Press shops and machine works keep asking us how to move dies, coils and big machine parts from bay to bay without rails in the floor and without tying up a crane. I want a flat, battery-driven transfer cart that runs free on the floor, with one person walking beside it to steer. Sales already quotes the ratings: 20 t payload, 48 V, 7 kW of drive power and 4 hours of work on a charge. Count on 60 a year.

Loads are up to 4 m by 2 m, and crane drivers set them down within about 150 mm of the middle. The deck must come level with the customers' die tables, which are 600 mm high. Stay inside 5 m by 2.5 m overall. Fully loaded it should do at least 12 m/min, and from standstill it must turn right round inside a 10 m circle. The floors are concrete, up to 8 mm out from one side of the cart to the other, and floor anchors need 40 mm free underneath. Expect dust and coolant splash, so IP54 for the control gear. It charges within 12 hours from a 230 V, 16 A socket. Anyone walking at its side must reach a stop within a couple of steps, and we must be able to tow it when it's dead. Our customers' 10 t cranes have to lift it empty.

We're a steel fabricator with a machine shop. There's no money for press tools at this volume, and two fitters put each cart together, so heavy units should be finished on the bench. Works cost has to stay under 45,000 euros.

# The design

**What the cart must carry**

I budget 7.9 t for the cart, so 27.9 t rolls. Rolling resistance at an assumed 2.5 % is 27.9 × 9.81 × 0.025 = 6.8 kN. Starting a turn on the spot is harder, because every tread scrubs; that case sizes the drives. A load 150 mm aside puts up to 20 × 0.15 / 1.7 = 1.8 t more on one drive wheel.

**Design decisions**

1. **Two driven wheels at the rear, two casters in front.** The cart steers by the difference between the wheel speeds. Four driven, steered wheels would also crab, but nobody asks for that, and they double the motors, reducers and controllers. Drives amidships with casters at both ends would turn in a 5 m circle, but need a second set of casters and take the battery's place. With the axle at the rear the far corner swings at 4.33 m, so the circle is 8.7 m.

2. **Four narrow wheels per caster.** One 320 mm wide wheel would scrub at about a quarter of its width, 80 mm. Four free wheels of 80 mm scrub at about 20 mm each, against a trail of 220 mm. Their axle tilts 3° on a pin in the fork's single leg, so all four share the load: 27.9 × 1,950 / 3,510 / 8 = 1.9 t each with the casters trailing.

3. **The casters hang on a sprung rocker.** A rigid frame on an uneven floor would unload a drive wheel. The rocker swings 2.5° each way on an 80 mm pin. Left free, it would give no help against a load at one side, so two polyurethane buffers of 7.4 kN/mm, 550 mm from the middle and preloaded by 3 mm, resist it: at 1°, (3 + 9.6) × 7.4 × 0.55 = 51 kN m.

4. **The 600 mm deck sets the caster's height.** From the floor: wheel 350, gap 10, fork plate 36, slewing ring 67 above it (70, less a 3 mm recess), seat 30, swing room 42, deck bar 50, deck 15. That makes 600. A bigger wheel would eat the swing room.

5. **Drive train.** Each side has a 3.5 kW, 1,500 rpm motor and a 125:1 reducer: 12 rpm on a 400 mm wheel, or 15 m/min. Rated wheel torque is 22.3 × 125 × 0.85 = 2,370 N m, so the pair pushes with 23.7 kN. At 240 A each wheel has 6,610 N m, and the pair turns the cart with 33 kN × 1.7 m = 56 kN m. I estimate the need at 47 with a friction of 0.6. Reducer and coupling are rated 8,000 N m. Between couplings there is only 392 mm a side, and motor, brake and encoder in line are 446 mm long, so the reducer has a bevel stage and the motor lies lengthwise.

6. **The axle runs in a bearing on either side of the wheel.** The reducer then carries torque only. Spherical roller bearings 22216 tolerate some misalignment; the inner one is fixed and the outer one floats 1 mm each way.

7. **Frame.** Two girders, 300 × 300 mm, are welded from 25 mm flats. With 20 t at one point in the middle each sees 194 kN m / 2 / 2,330 cm³ = 42 N/mm². The nose beam works harder: with the casters leading and the load 150 mm forward, 142 kN × 0.5 m / 398 cm³ = 178 N/mm² where its gussets end. It is S355.

8. **Lead cells, not lithium.** The cost aim decides this, and the crane limit leaves room for their 624 kg. Twenty-four cells of 440 Ah stand in three crates between the girders. The middle crate lifts out through a deck hatch and the others slide to its place. The tray's underside is 50 mm above the floor.

9. **Control box in the left side.** It is seam-welded, with a gasketed roof. All its cables to the cart leave by six coded plugs, so it slides out for service. Five stop buttons, one near each end of both sides and one on the panel, open both channels of a safety relay; that drops the contactor and sets both brakes. A sensor watches the leading end. The person beside the cart steers by pendant or radio: socket and receiver are in the model, the hand units aren't yet, and the steering is to be tested.

**How the pieces are made**

- Deck, ribs, towing eye, skirts, reducer seats and brackets: laser-cut plate, folded where needed. No press tools.
- Beams, skirt posts, sling shoes and bearing seats: sawn stock sections. Girders: flats cut to length and welded.
- Wheel cores (cast steel) and bearing housings (ductile iron): sand castings with draft, machined at seats and faces. Polyurethane treads are cured on the cores.
- Axles and pins: 42CrMo4, turned, tempered, ground. Bushes: turned phosphor bronze.
- Rocker and forks: S355, welded and stress-relieved before their slewing seats are milled.
- Bought: motors, brakes, encoders, reducers, couplings, bearings, slewing rings, buffers, cells, charger, switchgear.

**Order of assembly**

1. Weld girders and front beam aside, then build the frame upside down on the deck.
2. Build each drive unit on the bench and lift it to its seats. Align it on 2 mm shims, bolt it down, then drill and ream the dowel holes through foot and seat together.
3. Build the casters and rocker, draw the rocker against its buffers with two clamps, and push in the pin.
4. Slide in the wired control box and fit the charger, then hang the cable troughs, one of which covers it. Pull the cables, fit lamps and sensors.
5. Bolt up the tray, lower the crates, connect the battery, fit skirts and hatch.

For service, the skirts unscrew, and grease nipples serve the axle bearings, slewing rings and pins.

**Check against the brief**

- 20 t: to be tested. The two static stresses above are below yield, 42 against 225 N/mm² and 178 against 355. Fatigue where the nose gussets end has to be worked out; rocker, forks, treads and a hard set-down need a load test.
- 48 V and 7 kW: met, with two motors of 3.5 kW.
- 4 hours: steady travel takes about 6.8 kN × 0.25 m/s / 0.68 = 2.5 kW at an assumed efficiency of 68 %, or 10 kWh of the 21 on board. Real duty to be tested. At full rated current, 172 A, the charge lasts 2.6 hours at most.
- Load 4 × 2 m: met, deck 4.5 × 2.2 m.
- Load 150 mm off the middle: I estimate 200 mm as the limit for driving. For a turn on the spot from rest it is about 130 mm, so that case is missed. The drive wheels must stand farther apart, so that the lighter one keeps more grip; the new track has to be worked out, and widens the cart within its 2.5 m.
- Deck at 600 mm: met empty; settling under load to be tested. The sling shoes keep the deck 60 mm away from a die table at its side, and the towing eye 95 mm at its front; only the rear end goes right up. A die that is slid across must bridge that gap.
- Size: met as modelled, 4.60 × 2.32 m over the towing eye and the sling shoes. With the wider track it must be checked again against the 2.5 m, of which 180 mm are left.
- Speed: met, 15 m/min.
- Turning circle: the cart sweeps 8.7 m, but the fully loaded turn from rest is missed at 150 mm off the middle, and to be tested within 130 mm.
- 8 mm floor error: estimated limit 10 mm for the empty cart, to be tested.
- 40 mm underneath: 50 mm empty; sag under load to be tested.
- IP54: missed as modelled. The contact blocks behind the four corner stop buttons have open terminals outside the control box, so they need closed housings; then box and buttons are to be tested.
- Charging: 440 / 55 = 8 hours plus the final taper; to be tested.
- Stops: met; the farthest point at the side is 2.06 m from a button, which is two steps and an arm's reach.
- Towing: to be tested. A lever frees both brakes, but it has no latch and must be held by hand or lanyard. The lifting lugs sit in the sides, where a towing bar can't use them, so an eye of 25 mm plate for a 30 mm pin is welded to the band in front of the nose beam. Rolling takes 6.8 kN; I allow twice that for the start and double it again for a jerk, which makes 27 kN, and size the eye for 30. The band's 8 mm wall then sees 30,000 × 134 / 8 / 3,200 = 157 N/mm² over the eye's 300 mm. The wheels turn the motors through the reducers, so the cart must be towed no faster than its own 15 m/min, which is 1,500 rpm at the motors; a plate at the eye must say so.
- 10 t crane: met at the budgeted 7.9 t, by four lugs. The sling bends round the deck band, whose corners have a radius of only 10 mm. If two legs carry all, at 45°, each pulls 7.9 / 2 / cos 45° = 5.6 t, which takes a rope of about 24 mm. So a shoe is welded to the outside of the band at each lug: half a round bar, with a radius of 60 mm, that ends 15 mm below the deck. It is 360 mm long, because the legs also lean toward the middle of the cart. The shoe begins only about 130 mm from the lug's eye, just behind the shackle, where a thimble would be bent over it. So the rope needs soft eyes, long enough to keep their ferrules beyond the shoe; shackle and rope have still to be chosen, and the lift tested.
- Cost: not costed; bought parts must be priced and shop hours counted against the 45,000 euros before release. Two drives, lead cells, stock sections and laser-cut plate serve it.

Weak spots: a heavy load at a front corner can lift the opposite drive wheel; by estimate, 10 t placed 1.2 m forward and 0.7 m aside does. Marks on the deck and a plate at the panel must show how far off the middle a load of each weight may stand; those limits have to be worked out and tested. The model below still lacks the marks, the plates, the contact blocks' housings, the hand units and the wider track, and all of these hold up its release. The swinging casters clear the skirt posts by only about 10 mm on a level floor, and by less when rocker and axle tilt; the smallest gap has to be worked out, and the posts moved if it closes.

design.py (build123d, millimetres) builds the pieces and their assembly, and ends with product, the parts list, where each made piece names the folder of its shop programs. Its other words: bodies: what moves as one, the first standing still; joins: how the copies of a body hold; joints: a tree, each at 0 in the pose drawn; stops: copies that meet at the end of a range; couples: gears, screws, belts and cables; rolls: how it runs on the floor; cables: drawn only; order: each copy with the way it comes from, and how far; show: about six seconds of the product at work; along: threaded on before the wire is fixed; bends: pressed aside as the other moves; carries: the load of its use; yearly: how many are made in a year; spec: the ratings, loads, sizes and flows of such a product; drives: what moves each axis; tools: tool points with their payload; unit: two parts of one bought reducer or screw. Part 1 of 4:

FILE: design.py
"""Battery-driven trackless transfer cart for 20 t: two driven wheels at the rear, two four-wheeled casters with pendulum axles on a sprung rocker at the front.

Sizes and places are given in the cart's own axes: x forward, y to the left, z up. HEADING turns the finished cart on the floor.
"""
from math import asin, cos, degrees, radians, sin, tan

from build123d import *


# Body
HEADING = 90
LENGTH, WIDTH, DECK_Z, SKIRT_Z = 4500, 2200, 600, 190
BAND = (70, 150, 8)  # box sections: width, height, wall
BAND_R = 10
CORNER_R, CORNER_T = BAND[0], 6
DECK_T = 15
DECK_SEAM = 720  # butt weld, ground flush
HATCH, HATCH_GAP, HATCH_T = (560, 640), 3, 8
HATCH_SLOT, HATCH_SLOT_Y = (36, 15), 300  # for two lifting keys, beside the battery
LEDGE, BEARER, BEARER_Y, BEARER_PLAY = (610, 85, 25), (40, 60), (-260, -130, 0, 130, 260), 1
OPENING = (HATCH[0] + 2 * HATCH_GAP, HATCH[1] + 2 * HATCH_GAP)
IN_X, IN_Y = LENGTH / 2 - BAND[0], WIDTH / 2 - BAND[0]
UNDER_Z, BAND_Z = DECK_Z - DECK_T, DECK_Z - BAND[1]

# Skirts: ends along the side, then the columns of screws
SKIRT_T, SKIRT_GAP = 3, 2
SKIRT_ROWS = (212, 430)
REAR_STOP_SKIRT = (-IN_X, -1290, (-2160, -1720, -1310))
REAR_POCKET_SKIRT = (-1290, 90, (-1270, -945, -440, 70))
MIDDLE_SKIRT = (90, 985, (110, 545, 965))
FRONT_SKIRT = (985, IN_X, (1005, 1460, 1830, 2160))
BAY_W = 460
PANEL_SKIRT = (-1290, -BAY_W / 2, (-1270, -945, -440, -254))
INLET_SKIRT = (BAY_W / 2, 985, (254, 720, 965))
END_COLUMNS = (20, 350, 680, 1010)
POCKET, POCKET_R, POCKET_X = (170, 138), 10, (-780, 1320)
VENT_X, VENT_Z = (-1015, 1650), 314
VENT_HUB, VENT_RING, VENT_RIM, VENT_BAR, VENT_TAB, VENT_SLIT = 44, (64, 18), 94, (220, 62), (50, 24), 5
STOP_X, STOP_Z = 2060, 311
STOP_FLANGE, STOP_FLANGE_T, STOP_PITCH = 112, 2, 92
CUP, CUP_DEPTH, CUP_T, BUTTON_HOLE = 70, 30, 1.5, 22.5
LAMP_Y, LAMP_WINDOW = 210, (72, 72)
SENSOR_Y, SENSOR_WINDOW = -225, (58, 55)
INLET_X, WINDOW_Z = 600, 299
POST = (40, 20)
RAIL, RAIL_FROM, RAIL_Y = (25, 40, 4), -1740, WIDTH / 2 - SKIRT_T - POST[1]

# Brackets behind the windows
BRACKET_T, BRACKET_W, BRACKET_REACH, BRACKET_DROP, BRACKET_LIP = 4, 70, 66, 134, 22
BRACKET_FLANGE, BRACKET_PITCH, BRACKET_SCREW = (130, 45), 100, 32
DEVICE_AT, DEVICE_PITCH = 36, 30

# Beam grid: the main beams are welded from wide flats and run unbroken past the front beam; the others are hollow sections to EN 10210
MAIN, MAIN_Y, MAIN_WEB, MAIN_FLANGE, DIAPHRAGM_T, SNIPE = (300, 300), 550, 25, 25, 25, 25
FRONT, FRONT_X = (250, 300, 16), 1225
FLAT, NOSE = (300, 150, 16), (200, 150, 16)
CROSS, CROSS_X, CHARGER_X = (200, 150, 16), (-1250, -800), 800
SHALLOW, SHALLOW_R = (200, 80, 10), 20  # beside the hatch, so that the battery's crates slide under them
OUTRIGGER_X = (-1250, -350, 350, 800)
DIAPHRAGM_X = (*OUTRIGGER_X, POCKET_X[0], FRONT_X - (FRONT[0] - FRONT[2]) / 2)  # the last one and the end plate back the front beam's two walls
BEAM_R, AIR_HOLE = 32, 6
SHALLOW_X = (OPENING[0] + SHALLOW[0]) / 2
END_PLATE_T, DECK_BAR = 20, (60, 50)
GUSSET, GUSSET_Y = (250, 140, 20), (460, 610)
NOSE_GUSSET, NOSE_GUSSET_Y, NOSE_GUSSET_ENDS, NOSE_GUSSET_R = (150, 105, 25), 52, (10, 6), 160  # its ends: heel and toe
FRONT_DIAPHRAGM_PLAY = 1
RIB_T, RIB_X, RIB_DEPTH, RIB_HEEL, RIB_FOOT = 12, (-1570, -1040, -570, 515, 1080), 270, 150, 100
LIFT_T, EYE, EYE_R, EYE_Y, EYE_Z = 25, 50, 55, 1035, 395
SLING_SHOE = (120, 360)  # diameter, length
TOWING_EYE = (300, 55, 40, 32, 25)  # width at the band, from there to the hole, radius, hole, thickness

# Cable ways
DUCT_Y, DUCT_Z, DUCT_HOLE = 780, 380, 75
TROUGH, TROUGH_T, TROUGH_FLANGE, TROUGH_PITCH, TROUGH_X = (224, 1400, 47), 2, 138, 252, 830
HANGER, HANGER_T, HANGER_REACH, HANGER_X, HANGER_Y = (15, 50, 32), 3, 20, (-1950, -1780, 1780, 1950), (-850, -520, 520, 850)
AERIAL, AERIAL_AT, AERIAL_NECK = (24, 160), (640, -88), 12  # in the floor of the front trough, from where it reaches below the skirts
EARTH_X, EARTH_LUG = INLET_X + 110, (12, 1.5, 20)

# Wheels
TRACK, AXLE_X, WHEEL_D, WHEEL_W, TREAD_EDGE = 1700, -1950, 400, 250, 5
CASTER_D, CASTER_W, CASTER_EDGE = 350, 80, 4
DRIVE_CORE = (350, WHEEL_W, 304, 166, 34)  # rim, width, inside of the rim, hub, web
CASTER_CORE = (310, CASTER_W, 270, 164, 24)
WHEEL_DRAFT, WHEEL_FILLET, HUB_RELIEF = 2, 14, (94, 60)
AXLE_Z, CASTER_Z = WHEEL_D / 2, CASTER_D / 2
SEAT_T, SHIM_T = 23, 2  # the shims are picked on assembly, to bring axles and reducers into line
GRID_Z = UNDER_Z - FLAT[1]
FOOT_H = GRID_Z - SEAT_T - SHIM_T - AXLE_Z
MAIN_FROM, MAIN_TO = AXLE_X + FLAT[0] / 2 + END_PLATE_T, FRONT_X + FRONT[0] / 2 - END_PLATE_T
MAIN_IN, MAIN_OUT, MAIN_Z = MAIN_Y - MAIN[0] / 2, MAIN_Y + MAIN[0] / 2, UNDER_Z - MAIN[1]
MAIN_L, MAIN_X, WEB_H = MAIN_TO - MAIN_FROM, (MAIN_FROM + MAIN_TO) / 2, MAIN[1] - 2 * MAIN_FLANGE
NOSE_FROM, BACK_FROM, BACK_TO = FRONT_X + FRONT[0] / 2, CHARGER_X + CROSS[0] / 2, FRONT_X - FRONT[0] / 2

# Drive axle and its housings, measured from the middle of the wheel
SPHERICAL, BEARING_AT = (80, 140, 33), 147  # spherical roller bearing 22216
SHAFT_NUT = (80, 105, 18)  # KMK 16, M80 x 2; it stands out of the housing, where a hook spanner reaches it
HOUSING_SEAL, COVER_SEAL = (100, 120, 12), (75, 95, 10)  # DIN 3760
WHEEL_SEAT, STUB_D, STUB_FROM, STUB_END, THREAD_END, RELIEF = 85, 70, 218, 308, 199, (4, 1.5)
PRESS = 0.09  # H7/u6: the fits of wheel and coupling alone carry the peak torque
TIGHT, LEAD_IN = 0.02, 1
BEARING_BORE = SPHERICAL[1] + 0.04  # G7
WHEEL_KEY, STUB_KEY, STUB_KEY_AT = (22, 14, 220, 9), (20, 12, 80, 7.5), -263  # DIN 6885 A: width, height, length, depth in the shaft
HOUSING_AT, HOUSING_W, HOUSING_D, HOUSING_H, HOUSING_DRAFT = 130, 56, 192, 135, 1.5
HOUSING_FOOT, HOUSING_LEGS, HOUSING_PITCH, HOUSING_STOCK = (294, 30), 170, 254, 3
PAD, PAD_FROM, PAD_Z = (80, 24, 11), 86, 12
COVER_D, COVER_T, COVER_BORE, COVER_PCD, COVER_ROOM, NIPPLE_Z = 188, 30, 124, 165, 16, 9
FLOAT = 1  # the outer bearing's, each way
BEARING_SEAT, SEAT_THREAD = (HOUSING_FOOT[0] + 4, 50, GRID_Z - AXLE_Z - HOUSING_H - SHIM_T), 34
DOWEL, DOWEL_PITCH, DOWEL_DEPTH, DOWEL_TIGHT = (12, 50), 208, 22, 0.015  # ISO 8735, m6; each hole is drilled and reamed through foot and seat together, once the drive is aligned and bolted
BEARING_END = BEARING_AT + SPHERICAL[2]
COVER_AT = HOUSING_AT + HOUSING_W

# Bought drive train
REDUCER_Y, REDUCER_FOOT, REDUCER_PITCH, REDUCER_FACE, RATIO = 300, (410, 170, 30), (350, 100), 290, 125
REDUCER_D, BEVEL_D, BEVEL_GEAR, MOTOR_Y = 270, 200, 150, 135
OUTPUT_D, OUTPUT_KEY = 80, (22, 14, 100, 9)
COUPLING_HALF, COUPLING_HUB, COUPLING_FLANGE, COUPLING_PCD = 120, (116, 134), (196, 14), 168
COUPLING_Y = TRACK / 2 - STUB_FROM - COUPLING_HALF  # each hub is pressed up to a shoulder
MOTOR_FLANGE, MOTOR_PCD, MOTOR_SPIGOT, MOTOR_SHAFT = (250, 16), 215, 180, (28, 60)  # IEC 112 B5
MOTOR_D, MOTOR_L, MOTOR_TAIL = 178, 340, 25
MOTOR_BOX = (110, 90, 55, 200)
BRAKE_D, BRAKE_L, BRAKE_PCD, BRAKE_LEVER = 150, 68, 132, (50, 142)  # size 12, on three M6
RELEASE, RELEASE_X, RELEASE_SWITCH, RELEASE_SWITCH_AT = (70, 60, 60), -2035, (20, 16, 30), (25, 20)
LEVER, LEVER_PIN, LEVER_LEAN, LEVER_PULL = (250, 24, 20), (12, 18), 12, 20  # frees both brakes only while it is pulled, by hand or by a lanyard under the rear skirt
ENCODER_D, ENCODER_L, ENCODER_PITCH, ENCODER_SHAFT = 58, 38, 76, 12
MOTOR_NM, MOTOR_RPM, MOTOR_A, PEAK_A, GEAR_EFFICIENCY = 22.3, 1500, 86, 240, 0.85

# Casters: four narrow wheels, each free on the axle, scrub at a radius of 22, a tenth of the trail. At a friction of 0.6 the laden cart
# turns on the spot with 47 kN m, of the 56 that the drives give. The axles are 3510 to 3950 apart, as the casters swing
CASTER_X, CASTER_Y, TRAIL = 1780, 590, 220
BALL_BEARING, CORE_BORE, BEARING_PLAY = (70, 125, 24), 115, 0.2  # 6214-2RS
CUP_BORE = BALL_BEARING[1] - 0.04  # P7
AXLE_NUT, AXLE_SEAT = (70, 92, 14), 80  # KMK 14, M70 x 2
LEG_T, LEG_EYE, LEG_CROWN, LEG_BEVEL, LEG_TOP, LEG_TOE, LEG_GAP, WHEEL_GAP = 60, 72, 90, 35, 100, 25, 11, 4
LEG_CLAMPS = [(0, -74), (100, 105), (200, 145)]
SWAY, AXLE_BLOCK = 3, (110, 72, 82)  # the axle tilts so far on its pin, and its four wheels share the load; its block: diameter, length, across the flats
SWAY_PIN, SWAY_HEAD, SWAY_TIP, SWAY_THREAD, SWAY_FIT = 40, (54, 8), 0.5 - LEG_EYE, 28, 0.04
SWAY_BUSH, SWAY_FLANGE, SWAY_PRESS, SWAY_PLAY = (48, 36), (56, 5), 0.06, 0.1
LEG_WINDOW = (AXLE_BLOCK[2] + 2 * SWAY_FLANGE[1] + 0.5, AXLE_BLOCK[0] / cos(radians(SWAY)) + LEG_T * tan(radians(SWAY)), 11)  # width, diameter, corners
AXLE_SHOULDER = LEG_T / 2 + LEG_GAP
CASTER_WHEELS = [i * (AXLE_SHOULDER + CASTER_W / 2 + k * (CASTER_W + WHEEL_GAP)) for i in (1, -1) for k in (0, 1)]
AXLE_NUT_AT = max(CASTER_WHEELS) + CASTER_W / 2
AXLE_TIP = AXLE_NUT_AT + AXLE_NUT[2] + 3
FORK_D, FORK_T, FORK_Z, FORK_SPIGOT, FORK_CLAMPS, BRIDGE = 340, 36, 360, 4, (120, 130), (75, 80, 20)
SLEW, SLEW_PCD, SLEW_STEP, SLEW_SCREWS = (222, 408, 70), (258, 372), 10, 10  # slewing ring 010.25.315, JB/T 2300, drilled for ten M16 in each ring, all driven from below
SLEW_HOLES_AT, SLEW_NIPPLE = 180 / SLEW_SCREWS, (36, 30)
SLEW_Z = FORK_Z + FORK_T
CASTER_SEAT, CASTER_SEAT_T, SEAT_RECESS, SEAT_HOLE, SEAT_CLAMPS = 430, 30, 3, 300, (380, 380)

# Rocker, measured from its pin. Bosses and lugs are bored loose and welded on a mandrel, so the pin has play in both
PIN_Z, PIN_D, ROCK, GREASE_DEPTH = 235, 80, 2.5, 90
ROCKER_T, ROCKER_TOP, ROCKER_SOLE = 50, 305, 135
ROCKER_RIB = (115, 20)
ROCKER_TIP = CASTER_Y + CASTER_SEAT / 2 + ROCKER_RIB[1]
ROCKER_HALF = ((120, 187), (140, ROCKER_TOP), (ROCKER_TIP, ROCKER_TOP), (ROCKER_TIP, ROCKER_SOLE), (295, ROCKER_SOLE), (225, 55), (175, -115))
BOSS_D, BOSS_COLLAR, BOSS_PROUD, BOSS_GAP, BOSS_PLAY = 120, 138, 10, 2, 0.3
BUSH_D, BUSH_FLANGE, BUSH_PRESS, BUSH_PLAY, END_PLAY = 95, (118, 5), 0.08, 0.3, 0.5
LUG_T, LUG_R, LUG_TOP, LUG_CLAMPS = 50, 85, 270, [(-50, 90), (50, 90), (0, 150)]
SADDLE_DEPTH, SADDLE_R, SADDLE_PLAY = 55, 30, 1
KEEPER, KEEPER_EYE, KEEPER_PITCH, PIN_PITCH, PIN_THREAD = (200, 60, 12), 22, 160, 52, 27
ROCKER_STOP_SOLE = (165, 230)
# As on every cart with a rocker, the rear axle takes most of a load's offset: 20 t go within 200 of the centre line, 10 t within 300.
BUFFER, BUFFER_STUD, BUFFER_X, BUFFER_PRELOAD = (140, 110), (16, 25), 1432, 3
BUFFER_SEAT, BUFFER_CHEEK, ROCKER_EAR = (155, MAIN[0] - 2 * MAIN_WEB, 40), (155, 160, MAIN_WEB), (150, 150, 60)
ROCKER_OUT = CASTER_SEAT / 2 + ROCKER_T
LUG_OUT = CASTER_SEAT / 2 - BOSS_PROUD - END_PLAY - BUSH_FLANGE[1]
PIN_L = 2 * ROCKER_OUT

# Battery and charger. The middle crate is hoisted out through the hatch, and the other two slide to its place
CLEARANCE = 50
CELL, CELL_GRID, CELL_GAP, POLE_PITCH, POLE = (158, 141, 398), (2, 4), 0.5, 80, (30, 22)  # BS cell 8 PzB 440
CRATE, CRATE_T, CRATE_PITCH = (330, 574, 437), 4, 334  # width, length inside, height
CRATE_SIDE, CRATE_EYE, CRATE_EYE_AT, CRATE_NOTCH = (376, 3), 22, (135, 413), (210, 44)
TRAY_T, TRAY_R, TRAY_W, TRAY_L, TRAY_FLANGE_Y, LINER_T = 8, 10, 596, 1060, 510, 3
TRAY_BOLT_X, TRAY_BOLT_Y = (-450, -150, 150, 450), 470
TRAY_END_AT, TRAY_END_T = 503, 8
CRATE_Z = CLEARANCE + TRAY_T + LINER_T
CELL_Z = CRATE_Z + CRATE_T
POLE_Z = CELL_Z + CELL[2] + 13
CONNECTOR, CONNECTOR_X, CONNECTOR_NOSE, CONNECTOR_SCREWS = (90, 56, 44), -240, (30, 48, 30), [(-78, 0), (-42, 0)]  # DIN 43589: each half, and where they part
CHARGER, CHARGER_PITCH = (300, 180, 100), (330, 100)

# Control bay and box; on the plate and the panel, x is the cart's; y is measured from the middle of the box on the plate, and up from the floor on the panel.
# The box is seam-welded and shut to IP54. With its six plugs pulled and four screws undone it slides out of the bay, and opens at the top.
BAY_T, BAY_R, BAY_Z = 4, 5, 234
BAY_WINDOW = (280, 140)  # for the plugs, which are reached from under the skirts
BOX, BOX_T, BOX_Y, PANEL_W = (400, 334, 194), 2, 873, 440
BOX_BOLTS, BOX_STUDS = [(x, y) for x in (-55, 55) for y in (-132, 132)], [(-16, -132), (-16, 132)]
RIM, RIM_OPENING, ROOF_T, GASKET_T, GASKET_SQUEEZE = (436, BOX[1], 5), (392, 294), 3, 3, 1
ROOF_HOLES = [(i * x, j * y) for x, y in ((207, 157), (70, 157), (207, 52)) for i in (-1, 1) for j in (-1, 1)]
MOUNT = (384, 288, 10)
MOUNT_Z, PANEL_Y = BAY_Z + BOX_T + MOUNT[2], BOX_Y + BOX[1] / 2 + BOX_T
PANEL = {"stop": (0, 332), "isolator": (0, 383), "key": (70, 340), "selector": (-70, 340), "lamp": (125, 340), "socket": (172, 340), "reset": (125, 385), "fuse": (75, 385)}
METER_AT, METER_D = (-150, 345), 52
SOCKET, SOCKET_FLANGE, SOCKET_PITCH, SOCKET_CUTOUT = (93, 43, 26), (113, 4), (103, 32), (84, 35)  # heavy-duty connector of size 16 B, EN 175301-801
INSERT, HOOD, HOOD_GLAND, GLAND_PITCH = (82, 33, 14), 55, (30, 22), 40
SOCKET_Y, SOCKET_STEP, SOCKET_Z = 755, 70, 355
SOCKETS = {name: (i, SOCKET_Y + k * SOCKET_STEP) for name, i, k in (("left", -1, 0), ("right", -1, 1), ("battery", -1, 2), ("charger", 1, 3), ("rear", -1, 3), ("front", 1, 2))}
CONTROLLER, CONTROLLER_AT, CONTROLLER_PITCH = (120, 170, 60), ((130, -58), (-130, -58)), (104, 154)
CONTROLLER_STUDS = {"plus": (40, -48), "a1": (40, -16), "a2": (40, 16), "minus": (40, 48)}
CONTROLLER_PLUG = (-25, 45)
CONTACTOR, CONTACTOR_AT, CONTACTOR_STUDS = (70, 56, 64), (0, -91), [(0, 15), (0, -15)]
SAFETY, SAFETY_AT = (100, 45, 70), (0, 0)
RESISTOR, RESISTOR_AT = (56, 26, 16), (0, -43)
FUSE, FUSE_AT = (90, 34, 34), (128, 52)
ISOLATOR, ISOLATOR_KEY, ISOLATOR_SCREWS = (64, 40, 60), (19, 8, 18), [(-23, 0), (23, 0)]  # its key stands 13 behind the stop button's head
CONVERTER, CONVERTER_AT = (90, 64, 32), (128, 109)
RECEIVER, RECEIVER_AT, RECEIVER_STUDS = (44, 90, 32), (19, 87), [(0, -25), (0, 15)]
STUD, STUD_PITCH, EAR = (14, 12), 40, (16, 4)
TWO_STUDS = [(i * STUD_PITCH / 2, 0) for i in (-1, 1)]
CONVERTER_STUDS = [(-STUD_PITCH / 2, -16), (STUD_PITCH / 2, -16), (0, 8)]  # plus in, minus in, and the two-pole outlet
BOARD, BOARD_AT, BOARD_LIFT = (160, 96, 1.6), (-108, 90), 10
BOARD_HOLES = [(x, y) for x in (-74, 0, 74) for y in (-26, 26)]
BOARD_PLUGS = {
    "right controller": (-54, -40), "safety relay": (-2, -40), "left controller": (50, -40),
    "contactor": (12, -13), "front sensor": (34, -13), "front alarm": (53, -13), "charger": (68, -13),
    "left brake": (-30, 13), "right brake": (-16, 13), "rear alarm": (-2, 13), "release": (12, 13), "rear sensor": (30, 13), "receiver": (53, 13), "supply": (68, 13),
    "command": (-4, 40), "reset": (34, 40), "stop loop": (58, 40),
}

CLEAR = {3: 3.4, 4: 4.5, 5: 5.5, 6: 6.6, 8: 9, 10: 11, 12: 13.5, 14: 16, 16: 17.5, 20: 22}
PITCH = {3: 0.5, 4: 0.7, 5: 0.8, 6: 1, 8: 1.25, 10: 1.5, 12: 1.75, 14: 2, 16: 2, 20: 2.5}
CLINCH_HOLE = 5.4
BASE = (Align.CENTER, Align.CENTER, Align.MIN)
HANG = (Align.CENTER, Align.CENTER, Align.MAX)
X, Y, Z = Vector(1, 0, 0), Vector(0, 1, 0), Vector(0, 0, 1)
SIDES = (1, -1)  # left, right


def ring_of(count, pcd, start=0):
    """Points evenly spaced on a circle."""
    return [(pcd / 2 * cos(radians(start + 360 * k / count)), pcd / 2 * sin(radians(start + 360 * k / count))) for k in range(count)]


def corners(pitch, centre=(0, 0)):
    """The four corners of a rectangle."""
    return [(centre[0] + i * pitch[0] / 2, centre[1] + j * pitch[1] / 2) for i in (-1, 1) for j in (-1, 1)]


def ears(size, centre=(0, 0)):
    """The two screw holes of a small unit, one in the ear at each end."""
    return [(centre[0] + i * (size[0] + EAR[0]) / 2, centre[1]) for i in (-1, 1)]


def half_section(*points):
    """A turned outline of (radius, z) points, to be revolved about Z."""
    with BuildSketch(Plane.XZ) as section:
        with BuildLine():
            Polyline(*points, close=True)
        make_face()
    return section.sketch


def bent_section(path, thickness, radius, plane):
    """The section of a sheet that is bent at each corner of its middle line."""
    with BuildSketch(plane) as section:
        with BuildLine():
            FilletPolyline(*path, radius=radius + thickness / 2)
            offset(amount=thickness / 2, side=Side.BOTH, kind=Kind.ARC)
        make_face()
        for end, before in ((path[0], path[1]), (path[-1], path[-2])):
            with Locations(Location(end, (Vector(end) - Vector(before)).get_signed_angle(X))):
                Rectangle(thickness, 2 * thickness, align=(Align.MIN, Align.CENTER), mode=Mode.SUBTRACT)
    return section.sketch


# ---------------------------------------------------------------- deck and beam grid

def make_middle_deck_plate():
    with BuildPart() as plate:
        with BuildSketch():
            Rectangle(2 * DECK_SEAM, 2 * IN_Y)
            RectangleRounded(*OPENING, 10 + HATCH_GAP, mode=Mode.SUBTRACT)
        extrude(amount=DECK_T)
    return plate.part


def make_end_deck_plate():
    with BuildPart() as plate:
        Box(IN_X - DECK_SEAM, 2 * IN_Y, DECK_T, align=BASE)
    return plate.part


def make_hatch():
    with BuildPart() as plate:
        with BuildSketch():
            RectangleRounded(*HATCH, 10)
            with Locations((0, HATCH_SLOT_Y), (0, -HATCH_SLOT_Y)):
                SlotOverall(*HATCH_SLOT, mode=Mode.SUBTRACT)
        extrude(amount=HATCH_T)
    return plate.part


def make_hatch_ledge():
    """Stands against the beam at one end of the opening, its top on y = 0; the bearers drop into its notches."""
    with BuildPart() as comb:
        with BuildSketch():
            Rectangle(*LEDGE[:2], align=(Align.CENTER, Align.MAX))
            with Locations(*[(y, 0) for y in BEARER_Y]):
                Rectangle(BEARER[0] + BEARER_PLAY, 2 * BEARER[1], mode=Mode.SUBTRACT)
        extrude(amount=LEDGE[2])
    return comb.part


def make_hatch_bearer():
    """Carries the deck's load over the battery, and keeps the hatch from falling in."""
    with BuildPart() as bar:
        Box(OPENING[0] - 2 * BEARER_PLAY, *BEARER, align=HANG)
    return bar.part


def make_deck_bar():
    """Stiffens the deck over a caster."""
    with BuildPart() as bar:
        Box(IN_Y - NOSE[0] / 2, *DECK_BAR, align=HANG)
    return bar.part


def box_beam(section, length, tapped=(), radius=BEAM_R):
    """A box section along X with its underside on z = 0. That wall has an air hole and the tapped holes (x, y, thread)."""
    width, height, wall = section
    with BuildPart() as beam:
        with BuildSketch(Plane.YZ):
            with Locations((0, height / 2)):
                RectangleRounded(width, height, radius)
                RectangleRounded(width - 2 * wall, height - 2 * wall, radius - wall, mode=Mode.SUBTRACT)
        extrude(amount=length / 2, both=True)
        for x, y, d in (air_hole(length), *tapped):
            with Locations((x, y)):
                Cylinder(d / 2, wall, align=BASE, mode=Mode.SUBTRACT)
    return beam.part


def air_hole(length):
    return 45 - length / 2, 0, AIR_HOLE


def bracket_holes(*along):
    return [(x + i * BRACKET_PITCH / 2, BRACKET_SCREW - BAND[0] / 2, 6) for x in along for i in (-1, 1)]


SOLE_THREADS = {16: [(x - MAIN_X, TRAY_BOLT_Y - MAIN_Y) for x in TRAY_BOLT_X], 6: [(i * TROUGH_X + j * TROUGH_PITCH / 2 - MAIN_X, 0) for i in (-1, 1) for j in (-1, 1)]}
WEB_THREADS = {d: [(centre + x - MAIN_X, POLE_Z - MAIN_Z - MAIN[1] / 2) for x, _ in screws] for d, centre, screws in ((5, 0, ears(FUSE)), (6, CONNECTOR_X, CONNECTOR_SCREWS))}
SIDE_BAND = (BAND, 2 * IN_X, [*bracket_holes(INLET_X), *[(x, 0, 6) for x in (*HANGER_X, EARTH_X)]], BAND_R)
END_BAND = (BAND, 2 * IN_Y, [*bracket_holes(LAMP_Y, SENSOR_Y), *[(x, 0, 6) for x in HANGER_Y]], BAND_R)
FRONT_BEAM = (FRONT, 2 * MAIN_IN)
AXLE_BEAM = (FLAT, 2 * IN_Y, [(x, AXLE_X - RELEASE_X, 5) for x, _ in ears(RELEASE)])
NOSE_BEAM = (NOSE, IN_X - NOSE_FROM)
BACK_BEAM = (FLAT, BACK_TO - BACK_FROM)
CROSS_BEAM = (CROSS, 2 * MAIN_IN)
CHARGER_BEAM = (*CROSS_BEAM, [(x, y, 8) for x, y in corners(CHARGER_PITCH)])
BATTERY_BEAM = (SHALLOW, 2 * MAIN_IN, (), SHALLOW_R)
OUTRIGGER = (CROSS, IN_Y - MAIN_OUT)
STRINGER = (CROSS, CROSS_X[1] - CROSS_X[0] - CROSS[0])
REAR_STRINGER = (CROSS, CROSS_X[0] - CROSS[0] / 2 - AXLE_X - FLAT[0] / 2)


def make_side_band():
    return box_beam(*SIDE_BAND)


def make_end_band():
    return box_beam(*END_BAND)


def girder_plate(width, thickness, threads):
    """A wide flat as long as a main beam, with its tapped holes by their thread."""
    with BuildPart() as plate:
        Box(MAIN_L, width, thickness, align=BASE)
        for thread, points in threads.items():
            with Locations(*points):
                Hole(thread / 2)
    return plate.part


def make_beam_top():
    return girder_plate(MAIN[0], MAIN_FLANGE, {})


def make_beam_sole():
    """The battery tray and the cable troughs are screwed to it; the right one is turned over."""
    return girder_plate(MAIN[0], MAIN_FLANGE, SOLE_THREADS)


def make_outer_web():
    return girder_plate(WEB_H, MAIN_WEB, {})


def make_inner_web():
    """Beside the hatch, one carries the main fuse and the other the battery connector; the spare holes vent the beam."""
    return girder_plate(WEB_H, MAIN_WEB, WEB_THREADS)


def make_diaphragm():
    with BuildPart() as plate:
        with BuildSketch() as outline:
            Rectangle(MAIN[0] - 2 * MAIN_WEB, WEB_H)
            chamfer(outline.vertices(), SNIPE)
        extrude(amount=DIAPHRAGM_T)
    return plate.part


def make_front_beam():
    """Its square ends are welded all round to the flat inner sides of the main beams."""
    return box_beam(*FRONT_BEAM)


def make_front_diaphragm():
    """Backs the front beam's wall behind a nose gusset. It lies against that wall (x = 0) and the upper one (y = 0), and is welded from the beam's open end."""
    with BuildPart() as plate:
        with BuildSketch() as outline:
            Rectangle(*[size - 2 * FRONT[2] - FRONT_DIAPHRAGM_PLAY for size in FRONT[:2]], align=Align.MAX)
            chamfer(outline.vertices(), BEAM_R - FRONT[2])
        extrude(amount=DIAPHRAGM_T)
    return plate.part


def make_axle_beam():
    return box_beam(*AXLE_BEAM)


def make_nose_beam():
    return box_beam(*NOSE_BEAM)


def make_back_beam():
    return box_beam(*BACK_BEAM)


def make_cross_beam():
    return box_beam(*CROSS_BEAM)


def make_charger_beam():
    return box_beam(*CHARGER_BEAM)


def make_battery_beam():
    return box_beam(*BATTERY_BEAM)


def make_outrigger():
    return box_beam(*OUTRIGGER)


def make_stringer():
    return box_beam(*STRINGER)


def make_rear_stringer():
    return box_beam(*REAR_STRINGER)


def make_end_plate():
    with BuildPart() as plate:
        with BuildSketch():
            Rectangle(*MAIN)
        extrude(amount=END_PLATE_T)
    return plate.part


def gusset_plate(length, depth, thickness):
    with BuildPart() as plate:
        with BuildSketch():
            Polygon((0, 0), (0, -depth), (20, -depth), (length, -20), (length, 0), align=None)
        extrude(amount=thickness)
    return plate.part


def make_gusset():
    return gusset_plate(*GUSSET)


def make_nose_gusset():
    """Spreads the pull of the nose beam's lower flange over a diaphragm of the front beam; its hollow edge runs out flat along that flange."""
    (length, depth, thickness), (heel, toe) = NOSE_GUSSET, NOSE_GUSSET_ENDS
    with BuildPart() as plate:
        with BuildSketch():
            with BuildLine():
                Polyline((length, -toe), (length, 0), (0, 0), (0, -depth), (heel, -depth))
                RadiusArc((heel, -depth), (length, -toe), NOSE_GUSSET_R)
            make_face()
        extrude(amount=thickness)
    return plate.part


def make_rib():
    """Reaches from the corner between main beam and deck (the origin) to the band, and down to the lower rail."""
    span, toe, step, sole = IN_Y - MAIN_OUT, RAIL_Y - RAIL[2] - 1 - MAIN_OUT, BAND_Z - UNDER_Z, SKIRT_Z + RAIL[2] - UNDER_Z
    with BuildPart() as plate:
        with BuildSketch():
            Polygon((0, 0), (0, -RIB_DEPTH), (toe - RIB_FOOT, sole), (toe, sole), (toe, step), (span, step), (span, 0), align=None)
            with Locations((DUCT_Y - MAIN_OUT, DUCT_Z - UNDER_Z)):
                Circle(DUCT_HOLE / 2, mode=Mode.SUBTRACT)
        extrude(amount=RIB_T)
    return plate.part


def make_lifting_lug():
    """A rib that reaches under the band and ends in an eye for a shackle."""
    span, (u, v), step = IN_Y - MAIN_OUT, (EYE_Y - MAIN_OUT, EYE_Z - UNDER_Z), BAND_Z - UNDER_Z
    with BuildPart() as plate:
        with BuildSketch():
            with BuildLine():
                Polyline((u + EYE_R, v), (u + EYE_R, step), (span, step), (span, 0), (0, 0), (0, -RIB_DEPTH), (RIB_HEEL, -RIB_DEPTH), (u, v - EYE_R))
                CenterArc((u, v), EYE_R, -90, 90)
            make_face()
            with Locations((u, v)):
                Circle(EYE / 2, mode=Mode.SUBTRACT)
            with Locations((DUCT_Y - MAIN_OUT, DUCT_Z - UNDER_Z)):
                Circle(DUCT_HOLE / 2, mode=Mode.SUBTRACT)
        extrude(amount=LIFT_T)
    return plate.part


def make_sling_shoe():
    """Half a round bar along Z, its flat on y = 0; the sling bends round it and not round the band's corners."""
    d, length = SLING_SHOE
    with BuildPart() as shoe:
        Cylinder(d / 2, length)
        chamfer(shoe.edges().filter_by(GeomType.CIRCLE), 5)
        Box(2 * d, d, 2 * length, align=(Align.CENTER, Align.MIN, Align.CENTER), mode=Mode.INTERSECT)
    return shoe.part


def make_towing_eye():
    """Lies flat, so that the towing bar swings about an upright pin."""
    width, reach, radius, hole, thickness = TOWING_EYE
    return hanger((-width / 2, width / 2), reach, radius, hole, thickness)


def make_corner_post():
    with BuildPart() as post:
        revolve(half_section((CORNER_R - CORNER_T, 0), (CORNER_R, 0), (CORNER_R, UNDER_Z - SKIRT_Z), (CORNER_R - CORNER_T, UNDER_Z - SKIRT_Z)), Axis.Z, 90)
    return post.part


def make_corner_cap():
    with BuildPart() as cap:
        with BuildSketch():
            Circle(CORNER_R)
            Rectangle(CORNER_R, CORNER_R, align=Align.MIN, mode=Mode.INTERSECT)
        extrude(amount=DECK_T)
    return cap.part


BEARING_SEAT_HOLES, BEARING_DOWELS, REDUCER_DOWELS = ([(i * pitch / 2, 0) for i in (-1, 1)] for pitch in (HOUSING_PITCH, DOWEL_PITCH, REDUCER_PITCH[0]))


def make_bearing_seat():
    with BuildPart() as block:
        Box(*BEARING_SEAT, align=BASE)
        with Locations(*BEARING_SEAT_HOLES):
            Cylinder(20 / 2, SEAT_THREAD, align=BASE, mode=Mode.SUBTRACT)
            Cylinder((20 - PITCH[20]) / 2, SEAT_THREAD + 2 * PITCH[20], align=BASE, mode=Mode.SUBTRACT)
        with Locations(*BEARING_DOWELS):
            Cylinder(DOWEL[0] / 2, DOWEL_DEPTH, align=BASE, mode=Mode.SUBTRACT)
    return block.part


def foot_plate(size, thickness, screws, screw_d, dowels, dowel_d):
    with BuildPart() as plate:
        with BuildSketch():
            RectangleRounded(*size[:2], 6)
            for points, d in ((screws, screw_d), (dowels, dowel_d)):
                with Locations(*points):
                    Circle(d / 2, mode=Mode.SUBTRACT)
        extrude(amount=thickness)
    return plate.part


def make_reducer_seat():
    return foot_plate(REDUCER_FOOT, SEAT_T, corners(REDUCER_PITCH), 20, REDUCER_DOWELS, DOWEL[0])


def make_reducer_shim():
    return foot_plate(REDUCER_FOOT, SHIM_T, corners(REDUCER_PITCH), CLEAR[20], REDUCER_DOWELS, DOWEL[0] + 4)


def make_housing_shim():
    return foot_plate((HOUSING_FOOT[0], BEARING_SEAT[1]), SHIM_T, BEARING_SEAT_HOLES, CLEAR[20], BEARING_DOWELS, DOWEL[0] + 4)


# ---------------------------------------------------------------- skirts and what is on them

def make_skirt_post():
    with BuildPart() as post:
        Box(POST[0], BAND_Z - SKIRT_Z, POST[1], align=(Align.CENTER, Align.MIN, Align.MAX))
        with Locations(*[(0, z - SKIRT_Z) for z in SKIRT_ROWS]):
            Hole(6 / 2)
    return post.part


def make_lower_rail():
    """An angle whose short leg points inward, clear of the swinging casters."""
    foot, height, wall = RAIL
    with BuildPart() as rail:
        with BuildSketch(Plane.YZ):
            Polygon((0, 0), (foot, 0), (foot, wall), (wall, wall), (wall, height), (0, height), align=None)
        extrude(amount=(IN_X - RAIL_FROM) / 2, both=True)
    return rail.part


def vent():
    """The slots, shaped like a wheel under its carriage, that air the bay beside each pocket."""
    with BuildSketch() as slots:
        Circle(VENT_HUB / 2)
        for start in (190, 282):
            SlotArc(CenterArc((0, 0), VENT_RING[0], start, 68, mode=Mode.PRIVATE), VENT_RING[1])
        for start in (172, 223, 274, 325):
            SlotArc(CenterArc((0, 0), VENT_RIM, start, 43, mode=Mode.PRIVATE), VENT_SLIT)
        with Locations((0, VENT_BAR[1])):
            SlotOverall(VENT_BAR[0], VENT_SLIT)
            Rectangle(*VENT_TAB, align=(Align.CENTER, Align.MAX))
        for i in (-1, 1):
            with Locations((i * (VENT_RIM + 7), VENT_BAR[1] - 24)):
                SlotOverall(32, VENT_SLIT, rotation=i * 60)
    return slots.sketch


def skirt(start, end, columns, stop=None, bay=None, window=None):
    """A flat skirt, its x along the side and its y up from the lower edge. bay: which lifting pocket and vent it has."""
    height, slots = BAND_Z - SKIRT_GAP - SKIRT_Z, vent()
    with BuildPart() as sheet:
        with BuildSketch():
            with Locations(((start + end) / 2, height / 2)):
                RectangleRounded(end - start - SKIRT_GAP, height, 2)
            with Locations(*[(x, z - SKIRT_Z) for x in columns for z in SKIRT_ROWS]):
                Circle(7 / 2, mode=Mode.SUBTRACT)
            if bay is not None:
                with Locations((POCKET_X[bay], BAND_Z - SKIRT_Z)):
                    RectangleRounded(POCKET[0], 2 * POCKET[1], POCKET_R, mode=Mode.SUBTRACT)
                with Locations((VENT_X[bay], VENT_Z - SKIRT_Z)):
                    add(slots, mode=Mode.SUBTRACT)
            if stop is not None:
                with Locations((stop, STOP_Z - SKIRT_Z)):
                    RectangleRounded(CUP + 10, CUP + 10, 3, mode=Mode.SUBTRACT)
                with Locations(*corners((STOP_PITCH, STOP_PITCH), (stop, STOP_Z - SKIRT_Z))):
                    Circle(CLEAR[4] / 2, mode=Mode.SUBTRACT)
            if window:
                with Locations((window[0], WINDOW_Z - SKIRT_Z)):
                    RectangleRounded(*window[1], 4, align=(Align.CENTER, Align.MIN), mode=Mode.SUBTRACT)
        extrude(amount=SKIRT_T)
    return sheet.part


def make_rear_stop_skirt():
    return skirt(*REAR_STOP_SKIRT, stop=-STOP_X)


def make_rear_pocket_skirt():
    return skirt(*REAR_POCKET_SKIRT, bay=0)


def make_middle_skirt():
    return skirt(*MIDDLE_SKIRT)


def make_front_skirt():
    return skirt(*FRONT_SKIRT, stop=STOP_X, bay=1)


def make_panel_skirt():
    return skirt(*PANEL_SKIRT, bay=0)


def make_inlet_skirt():
    return skirt(*INLET_SKIRT, window=(INLET_X, SENSOR_WINDOW))


def make_lamp_skirt():
    return skirt(0, IN_Y, END_COLUMNS, window=(LAMP_Y, LAMP_WINDOW))


def make_sensor_skirt():
    return skirt(-IN_Y, 0, [-y for y in END_COLUMNS], window=(SENSOR_Y, SENSOR_WINDOW))


def make_stop_flange():
    with BuildPart() as flange:
        with BuildSketch():
            RectangleRounded(STOP_FLANGE, STOP_FLANGE, 3)
            RectangleRounded(CUP - 2, CUP - 2, 2, mode=Mode.SUBTRACT)
            with GridLocations(STOP_PITCH, STOP_PITCH, 2, 2):
                Circle(CLEAR[4] / 2, mode=Mode.SUBTRACT)
        extrude(amount=STOP_FLANGE_T)
    return flange.part


def u_section(inside, height, thickness, radius, plane):
    """A sheet bent to a U, standing on the origin."""
    x = (inside + thickness) / 2
    return bent_section([(-x, height), (-x, thickness / 2), (x, thickness / 2), (x, height)], thickness, radius, plane)


def make_stop_cup():
    """Four walls folded up from the floor, with a relief in each corner."""
    with BuildPart() as cup:
        for plane in (Plane.XZ, Plane.YZ):
            extrude(u_section(CUP, CUP_DEPTH, CUP_T, CUP_T, plane), amount=CUP / 2 - CUP_T, both=True)
        Hole(BUTTON_HOLE / 2)
    return cup.part


def make_bracket():
    """Hangs from the underside of the band (z = 0); +y points to the skirt."""
    t, shelf = BRACKET_T, -BRACKET_DROP - BRACKET_T / 2
    path = [(BRACKET_FLANGE[1], -t / 2), (t / 2, -t / 2), (t / 2, shelf), (BRACKET_REACH - t / 2, shelf), (BRACKET_REACH - t / 2, -BRACKET_DROP - BRACKET_LIP)]
    with BuildPart() as bracket:
        extrude(bent_section(path, t, t, Plane.YZ), amount=BRACKET_W / 2, both=True)
        with BuildSketch():
            with Locations((0, BRACKET_FLANGE[1])):
                RectangleRounded(BRACKET_FLANGE[0], 2 * (BRACKET_FLANGE[1] - BRACKET_SCREW), 4, align=(Align.CENTER, Align.MAX))
        extrude(amount=-t)
        with Locations(*[(i * BRACKET_PITCH / 2, BRACKET_SCREW) for i in (-1, 1)]):
            Hole(CLEAR[6] / 2, t)
        with Locations(*[(i * DEVICE_PITCH / 2, DEVICE_AT, -BRACKET_DROP) for i in (-1, 1)]):
            Hole(CLEAR[4] / 2, t)
    return bracket.part


# ---------------------------------------------------------------- wheels and drive

def wheel_casting(core, stock=0):
    """Rim, web and solid hub about Z; stock is the foundry's on the rim and the faces."""
    rim, width, inside, hub, web = core
    half, crown = width / 2 + stock, stock / 2
    lean = (half - web / 2) * tan(radians(WHEEL_DRAFT))
    with BuildPart() as casting:
        with BuildSketch(Plane.XZ) as section:
            Polygon((0, 0), (rim / 2 + stock + crown, 0), (rim / 2 + stock, half), (inside / 2 + lean, half), (inside / 2, web / 2), (hub / 2, web / 2), (hub / 2 - lean, half), (0, half), align=None)
            fillet(section.vertices().filter_by_position(Axis.Y, web / 2 - 1, web / 2 + 1), WHEEL_FILLET)
            mirror(about=Plane.XZ)
        revolve(axis=Axis.Z)
    return casting.part


def both_ways(upper):
    """An outline about Z and its mirror image under z = 0."""
    return half_section(*[(r, -z) for r, z in reversed(upper)], *upper)


def hub_keyway(bore, key):
    """The distance from the axis to the roof of a hub's keyway."""
    return bore / 2 - key[3] + key[1] + 0.4


def make_drive_wheel():
    """The middle of the bore is cored out, so the hub grips at its two ends."""
    r, half, (relief, length) = WHEEL_SEAT / 2, WHEEL_W / 2, HUB_RELIEF
    with BuildPart() as wheel:
        add(wheel_casting(DRIVE_CORE))
        revolve(both_ways([(relief / 2, length / 2 - (relief / 2 - r)), (r, length / 2), (r, half - LEAD_IN), (r + LEAD_IN, half), (0, half)]), Axis.Z, mode=Mode.SUBTRACT)
        Box(hub_keyway(WHEEL_SEAT, WHEEL_KEY), WHEEL_KEY[0], WHEEL_W, align=(Align.MIN, Align.CENTER, Align.CENTER), mode=Mode.SUBTRACT)
    return wheel.part


HUB_SHOULDER = CASTER_W / 2 - BALL_BEARING[2] - BEARING_PLAY / 2


def make_caster_wheel():
    r, half = CUP_BORE / 2, CASTER_W / 2
    with BuildPart() as wheel:
        add(wheel_casting(CASTER_CORE))
        revolve(both_ways([(CORE_BORE / 2, HUB_SHOULDER), (r, HUB_SHOULDER), (r, half - LEAD_IN), (r + LEAD_IN, half), (0, half)]), Axis.Z, mode=Mode.SUBTRACT)
    return wheel.part


def tyre(diameter, core, edge):
    """Polyurethane of 95 Shore A, bonded to the blasted and primed rim."""
    with BuildPart() as tread:
        Cylinder(diameter / 2, core[1])
        chamfer(tread.edges().filter_by(GeomType.CIRCLE), edge)
        Hole(core[0] / 2)
    return tread.part


def make_tread():
    return tyre(WHEEL_D, DRIVE_CORE, TREAD_EDGE)


def make_caster_tread():
    return tyre(CASTER_D, CASTER_CORE, CASTER_EDGE)


def axle_end():
    """From a bearing's shoulder outward: seat, relief and M80 x 2 thread, as (radius, z)."""
    seat, thread, relief = (SPHERICAL[0] + TIGHT) / 2, SHAFT_NUT[0] / 2, BEARING_END - 0.5
    return [(seat, relief), (thread - RELIEF[1], relief), (thread - RELIEF[1], relief + RELIEF[0]), (thread, relief + RELIEF[0]), (thread, THREAD_END - RELIEF[1]), (thread - RELIEF[1], THREAD_END)]


def make_drive_axle():
    """Z points out of the cart; the wheel is pressed up to the collar, and the coupling up to the seal's land."""
    stub, land, seat, collar, hub, half = (STUB_D + PRESS) / 2, COVER_SEAL[0] / 2, (SPHERICAL[0] + TIGHT) / 2, HOUSING_SEAL[0] / 2, (WHEEL_SEAT + PRESS) / 2, WHEEL_W / 2
    with BuildPart() as axle:
        revolve(half_section((0, -STUB_END), (stub - LEAD_IN, -STUB_END), (stub, LEAD_IN - STUB_END), (stub, -STUB_FROM), (land - LEAD_IN / 2, -STUB_FROM), (land, LEAD_IN / 2 - STUB_FROM),
                             (land, -THREAD_END), *[(r, -z) for r, z in reversed(axle_end())],
                             (seat, -BEARING_AT), (collar - LEAD_IN, -BEARING_AT), (collar, LEAD_IN - BEARING_AT), (collar, -half), (hub, -half), (hub, half - 1 - LEAD_IN), (hub - LEAD_IN, half - 1),
                             (seat, half - 1), *axle_end(), (0, THREAD_END)), Axis.Z)
        for diameter, (width, _, length, depth), z in ((WHEEL_SEAT, WHEEL_KEY, 0), (STUB_D, STUB_KEY, STUB_KEY_AT)):
            with BuildSketch(Plane.YZ.offset(diameter / 2 - depth)):
                with Locations((0, z)):
                    SlotOverall(length, width, rotation=90)
            extrude(amount=depth + 1, mode=Mode.SUBTRACT)
    return axle.part


def sleeve(bore, outside, length):
    """A ring on z = 0, with its lead-in at the top."""
    with BuildPart() as ring:
        Cylinder(outside / 2, length, align=BASE)
        Hole(bore / 2)
        chamfer(ring.edges().filter_by(GeomType.CIRCLE).group_by(Axis.Z)[-1], LEAD_IN)
        chamfer(ring.edges().filter_by(GeomType.CIRCLE).group_by(Axis.Z)[0], LEAD_IN / 2)
    return ring.part


WHEEL_SLEEVE = (SPHERICAL[0] + 0.1, HOUSING_SEAL[0], BEARING_AT - WHEEL_W / 2)
CASTER_SPACER = (BALL_BEARING[0] + 0.1, AXLE_SEAT, CASTER_W - 2 * BALL_BEARING[2])
WHEEL_WASHER = (BALL_BEARING[0] + 0.4, AXLE_SEAT + 2, WHEEL_GAP)


def make_wheel_sleeve():
    return sleeve(*WHEEL_SLEEVE)

def housing_casting(stock=0):
    """A pillow block about Z with its foot toward +Y, drawn from the wheel side (z = 0); stock is the foundry's on the cover face, while the foot always has its own."""
    sole, cheek = HOUSING_H + 2 * HOUSING_STOCK, HOUSING_H - HOUSING_FOOT[1] - HOUSING_STOCK - 1
    with BuildPart() as casting:
        with BuildSketch() as outline:
            with BuildLine():
                heel = HOUSING_D / 2
                Polyline((heel, 0), (HOUSING_LEGS / 2, cheek), (HOUSING_FOOT[0] / 2, cheek), (HOUSING_FOOT[0] / 2, sole),
                         (-HOUSING_FOOT[0] / 2, sole), (-HOUSING_FOOT[0] / 2, cheek), (-HOUSING_LEGS / 2, cheek), (-heel, 0))
                CenterArc((0, 0), heel, 180, 180)
            make_face()
            fillet(outline.vertices().filter_by_position(Axis.Y, 1, sole), 8)
        extrude(amount=HOUSING_W + stock, taper=HOUSING_DRAFT)
    return casting.part


def make_bearing_housing():
    seal, seat, shoulder = HOUSING_SEAL[1] / 2, BEARING_BORE / 2, BEARING_AT - HOUSING_AT
    with BuildPart() as housing:
        add(housing_casting())
        split(bisect_by=Plane.XZ.offset(-HOUSING_H), keep=Keep.TOP)
        revolve(half_section((0, 0), (seal, 0), (seal, shoulder - LEAD_IN), (seal + LEAD_IN, shoulder), (seat, shoulder), (seat, HOUSING_W - LEAD_IN), (seat + LEAD_IN, HOUSING_W), (0, HOUSING_W)),
                Axis.Z, mode=Mode.SUBTRACT)
        with BuildSketch(Plane.XY.offset(PAD_Z)):  # milled pads for the screw heads and the dowels
            with Locations(*[(i * (PAD_FROM + PAD[0] / 2), HOUSING_H - HOUSING_FOOT[1] - PAD[1] / 2) for i in (-1, 1)]):
                RectangleRounded(*PAD)
        extrude(amount=HOUSING_W, mode=Mode.SUBTRACT)
        with Locations(Plane.XZ.offset(-HOUSING_H).reverse()):
            with Locations(*[(x, -HOUSING_W / 2) for x, _ in BEARING_SEAT_HOLES]):
                Hole(CLEAR[20] / 2, HOUSING_FOOT[1] + 1)
            with Locations(*[(x, -HOUSING_W / 2) for x, _ in BEARING_DOWELS]):
                Hole(DOWEL[0] / 2, HOUSING_FOOT[1] + 1)
        with Locations(*[(x, y, HOUSING_W) for x, y in ring_of(4, COVER_PCD, 45)]):
            Hole(8 / 2, 20)
    return housing.part


def cover(spigot, inside):
    """A bearing cover: the flange stands on z = 0 and the spigot hangs under it. inside: its hollow, as (radius, z) from the mouth upward. Its grease nipple is in the rim, at +X."""
    r = (SPHERICAL[1] - 0.1) / 2
    with BuildPart() as lid:
        revolve(half_section(*inside[::-1], (r - LEAD_IN, -spigot), (r, LEAD_IN - spigot), (r, 0), (COVER_D / 2, 0), (COVER_D / 2, COVER_T - LEAD_IN), (COVER_D / 2 - LEAD_IN, COVER_T)), Axis.Z)
        with Locations(*ring_of(4, COVER_PCD, 45)):
            Hole(CLEAR[8] / 2)
        with Locations(Plane((COVER_D / 2, 0, NIPPLE_Z), z_dir=X)):
            Hole(10 / 2, 10)
            Hole(9 / 2, (COVER_D - COVER_BORE) / 2 + 2)
    return lid.part


SPIGOT = COVER_AT - BEARING_END
END_SPIGOT = SPIGOT - 2 * FLOAT
END_COVER_INSIDE = [(COVER_BORE / 2, -END_SPIGOT), (COVER_BORE / 2, COVER_ROOM + 2 * FLOAT), (0, COVER_ROOM + 2 * FLOAT), (0, COVER_T)]
SEAL_COVER_INSIDE = [(COVER_BORE / 2, -SPIGOT), (COVER_BORE / 2, COVER_ROOM), (COVER_SEAL[0] / 2 + 3, COVER_ROOM), (COVER_SEAL[0] / 2 + 3, COVER_T - COVER_SEAL[2]), (COVER_SEAL[1] / 2, COVER_T - COVER_SEAL[2]),
                     (COVER_SEAL[1] / 2, COVER_T - LEAD_IN / 2), (COVER_SEAL[1] / 2 + LEAD_IN / 2, COVER_T)]


def make_end_cover():
    """Leaves the outer bearing free to float."""
    return cover(END_SPIGOT, END_COVER_INSIDE)


def make_seal_cover():
    """Clamps the inner bearing."""
    return cover(SPIGOT, SEAL_COVER_INSIDE)


# ---------------------------------------------------------------- casters and rocker

OUTER_RING_HOLES = ring_of(SLEW_SCREWS, SLEW_PCD[1], SLEW_HOLES_AT)
INNER_RING_HOLES = [(x, s * y) for s in SIDES for x, y in ring_of(SLEW_SCREWS, SLEW_PCD[0], SLEW_HOLES_AT / 2) if y > 0]  # closer at the front, where they are pulled, and clear of the leg


def make_fork_plate():
    """Seat, spigot and holes are cut once the fork is welded and stress-relieved."""
    with BuildPart() as plate:
        Cylinder(FORK_D / 2, FORK_T, align=BASE)
        Cylinder((SLEW[0] - 0.1) / 2, FORK_T + FORK_SPIGOT, align=BASE)
        chamfer(plate.edges().group_by(Axis.Z)[-1], LEAD_IN)
        with Locations(*INNER_RING_HOLES):
            Hole(CLEAR[16] / 2)
        with Locations(*corners(FORK_CLAMPS)):  # hold the fork on the mill, and drain the ring's bore afterwards
            Hole(CLEAR[8] / 2)
    return plate.part


def tangent(centre, radius, point, side):
    """Where a line from the point touches the circle."""
    reach = Vector(point) - Vector(centre)
    return Vector(centre) + reach.normalized().rotate(Axis.Z, side * (90 - degrees(asin(radius / reach.length)))) * radius


def hanger(top, height, radius, hole, thickness):
    """A plate that narrows from its top edge (x from, x to) to a round end about the hole at the origin."""
    left, right = (top[0], height), (top[1], height)
    with BuildPart() as plate:
        with BuildSketch():
            with BuildLine():
                ends = tangent((0, 0), radius, left, 1), tangent((0, 0), radius, right, -1)
                Polyline(ends[1], right, left, ends[0])
                ThreePointArc(ends[0], (0, -radius), ends[1])
            make_face()
            Circle(hole / 2, mode=Mode.SUBTRACT)
        extrude(amount=thickness)
    return plate.part


def leg_window():
    """Guides the axle's block between its flanks; its roof and sill stop the tilt."""
    with BuildSketch() as window:
        Circle(LEG_WINDOW[1] / 2)
        Rectangle(LEG_WINDOW[0], 2 * LEG_CROWN, mode=Mode.INTERSECT)
        fillet(window.vertices(), LEG_WINDOW[2])
    return window.sketch


def leg_outline():
    x, y, bevel, top = LEG_EYE, LEG_CROWN, LEG_BEVEL, FORK_Z - CASTER_Z
    with BuildSketch() as outline:
        Polygon((bevel - x, y), (-x, y - bevel), (-x, bevel - y), (bevel - x, -y), (x - bevel, -y), (x, bevel - y), (x, bevel),
                (TRAIL + LEG_TOP, top - LEG_TOE), (TRAIL + LEG_TOP, top), (TRAIL - LEG_TOP, top), align=None)
    return outline.sketch


def make_fork_leg():
    """One leg between the two pairs of wheels; its root stays inside the circle of screws, and the sway pin crosses its window."""
    outline, window = leg_outline(), leg_window()
    with BuildPart() as leg:
        extrude(outline, amount=LEG_T)
        extrude(window, amount=LEG_T, mode=Mode.SUBTRACT)
        with Locations(Plane((-LEG_EYE, 0, LEG_T / 2), z_dir=-X)):
            Hole(SWAY_PIN / 2)
        with Locations(*LEG_CLAMPS):  # hold the leg on the mill
            Hole(CLEAR[8] / 2)
    return leg.part


def make_fork_bridge():
    """Braces the leg sideways, ahead of the wheels."""
    return gusset_plate(*BRIDGE)


def caster_axle_end():
    """From the shoulder outward: bearing seat, relief and M70 x 2 thread, as (radius, z)."""
    shank, thread, relief = (BALL_BEARING[0] - TIGHT) / 2, AXLE_NUT[0] / 2, AXLE_NUT_AT - 3
    return [(shank, AXLE_SHOULDER), (shank, relief), (thread - RELIEF[1], relief), (thread - RELIEF[1], relief + RELIEF[0]), (thread, relief + RELIEF[0]), (thread, AXLE_TIP - RELIEF[1]),
            (thread - RELIEF[1], AXLE_TIP), (0, AXLE_TIP)]


def make_caster_axle():
    """Its block tilts on the sway pin, which lies along X; the wheels slide on from both ends."""
    block, half, flats = (size / 2 for size in AXLE_BLOCK)
    with BuildPart() as axle:
        revolve(both_ways([(block, half - LEAD_IN), (block - LEAD_IN, half), (AXLE_SEAT / 2, half), (AXLE_SEAT / 2, AXLE_SHOULDER), *caster_axle_end()]), Axis.Z)
        Box(2 * flats, 2 * AXLE_BLOCK[0], 3 * AXLE_TIP, mode=Mode.INTERSECT)
        with Locations(Plane.YZ):
            Hole(SWAY_BUSH[0] / 2)
    return axle.part


def flanged_bush(inside, outside, length, flange):
    """Its flange stands on z = 0."""
    bore, seat, rim, top = inside / 2, outside / 2, flange[0] / 2, flange[1]
    with BuildPart() as bush:
        revolve(half_section((bore, -length), (seat - LEAD_IN, -length), (seat, LEAD_IN - length), (seat, 0), (rim, 0), (rim, top), (bore + LEAD_IN, top), (bore, top - LEAD_IN)), Axis.Z)
    return bush.part


AXLE_BUSH = (SWAY_PIN + SWAY_PLAY, SWAY_BUSH[0] + SWAY_PRESS, SWAY_BUSH[1], SWAY_FLANGE)
ROCKER_BUSH = (PIN_D + BUSH_PLAY, BUSH_D + BUSH_PRESS, LUG_T, BUSH_FLANGE)


def make_sway_bush():
    return flanged_bush(*AXLE_BUSH)


def make_sway_pin():
    """A screw and washer at -Z clamp its head to the leg; grease goes in at the head and comes out between the bushes."""
    r, head, top = (SWAY_PIN - SWAY_FIT) / 2, SWAY_HEAD[0] / 2, LEG_EYE + SWAY_HEAD[1]
    with BuildPart() as pin:
        revolve(half_section((0, SWAY_TIP), (r - 2 * LEAD_IN, SWAY_TIP), (r, SWAY_TIP + 2 * LEAD_IN), (r, LEG_EYE), (head, LEG_EYE), (head, top - LEAD_IN), (head - LEAD_IN, top), (0, top)), Axis.Z)
        with Locations(Plane((0, 0, SWAY_TIP), z_dir=-Z)):
            Hole(16 / 2, SWAY_THREAD)
            Hole((16 - PITCH[16]) / 2, SWAY_THREAD + 2 * PITCH[16])
        with Locations((0, 0, top)):
            Hole(10 / 2, 10)
            Hole(9 / 2, top + 4)
        with Locations(Plane((r, 0, 0), z_dir=X)):
            Hole(5 / 2, r)
    return pin.part


def make_sway_washer():
    return make_ring(CLEAR[16], *SWAY_HEAD)


def make_wheel_washer():
    return make_ring(*WHEEL_WASHER)


def make_caster_spacer():
    return sleeve(*CASTER_SPACER)


def make_caster_seat():
    """The slewing ring's outer ring sits in the recess, which faces +Z. Recess and threads are cut once the rocker is welded and stress-relieved."""
    with BuildPart() as plate:
        Box(CASTER_SEAT, CASTER_SEAT, CASTER_SEAT_T, align=BASE)
        with Locations((0, 0, CASTER_SEAT_T)):
            CounterBoreHole(SEAT_HOLE / 2, (SLEW[1] + 0.2) / 2, SEAT_RECESS)
        with Locations(*OUTER_RING_HOLES):
            Hole(16 / 2)
        with Locations(*corners(SEAT_CLAMPS)):  # hold the plate on the mill, and drain it afterwards
            Hole(CLEAR[8] / 2)
    return plate.part


KEEPER_HOLES, PIN_HOLES = ([(i * pitch / 2, 0) for i in (-1, 1)] for pitch in (KEEPER_PITCH, PIN_PITCH))


def make_rocker_web():
    with BuildPart() as web:
        with BuildSketch() as outline:
            Polygon(*ROCKER_HALF[::-1], *[(-u, v) for u, v in ROCKER_HALF], align=None)
            fillet([v for v in outline.vertices() if abs(v.X) < CASTER_Y and v.Y < ROCKER_SOLE + 1], 60)
            fillet([v for v in outline.vertices() if ROCKER_SOLE + 1 < v.Y < ROCKER_TOP - 1], 30)
            Circle((BOSS_D + BOSS_GAP) / 2, mode=Mode.SUBTRACT)
        extrude(amount=ROCKER_T)
        with Locations(*KEEPER_HOLES):
            Hole(12 / 2)
    return web.part


def make_rocker_rib():
    with BuildPart() as plate:
        Box(CASTER_SEAT, *ROCKER_RIB, align=BASE)
    return plate.part
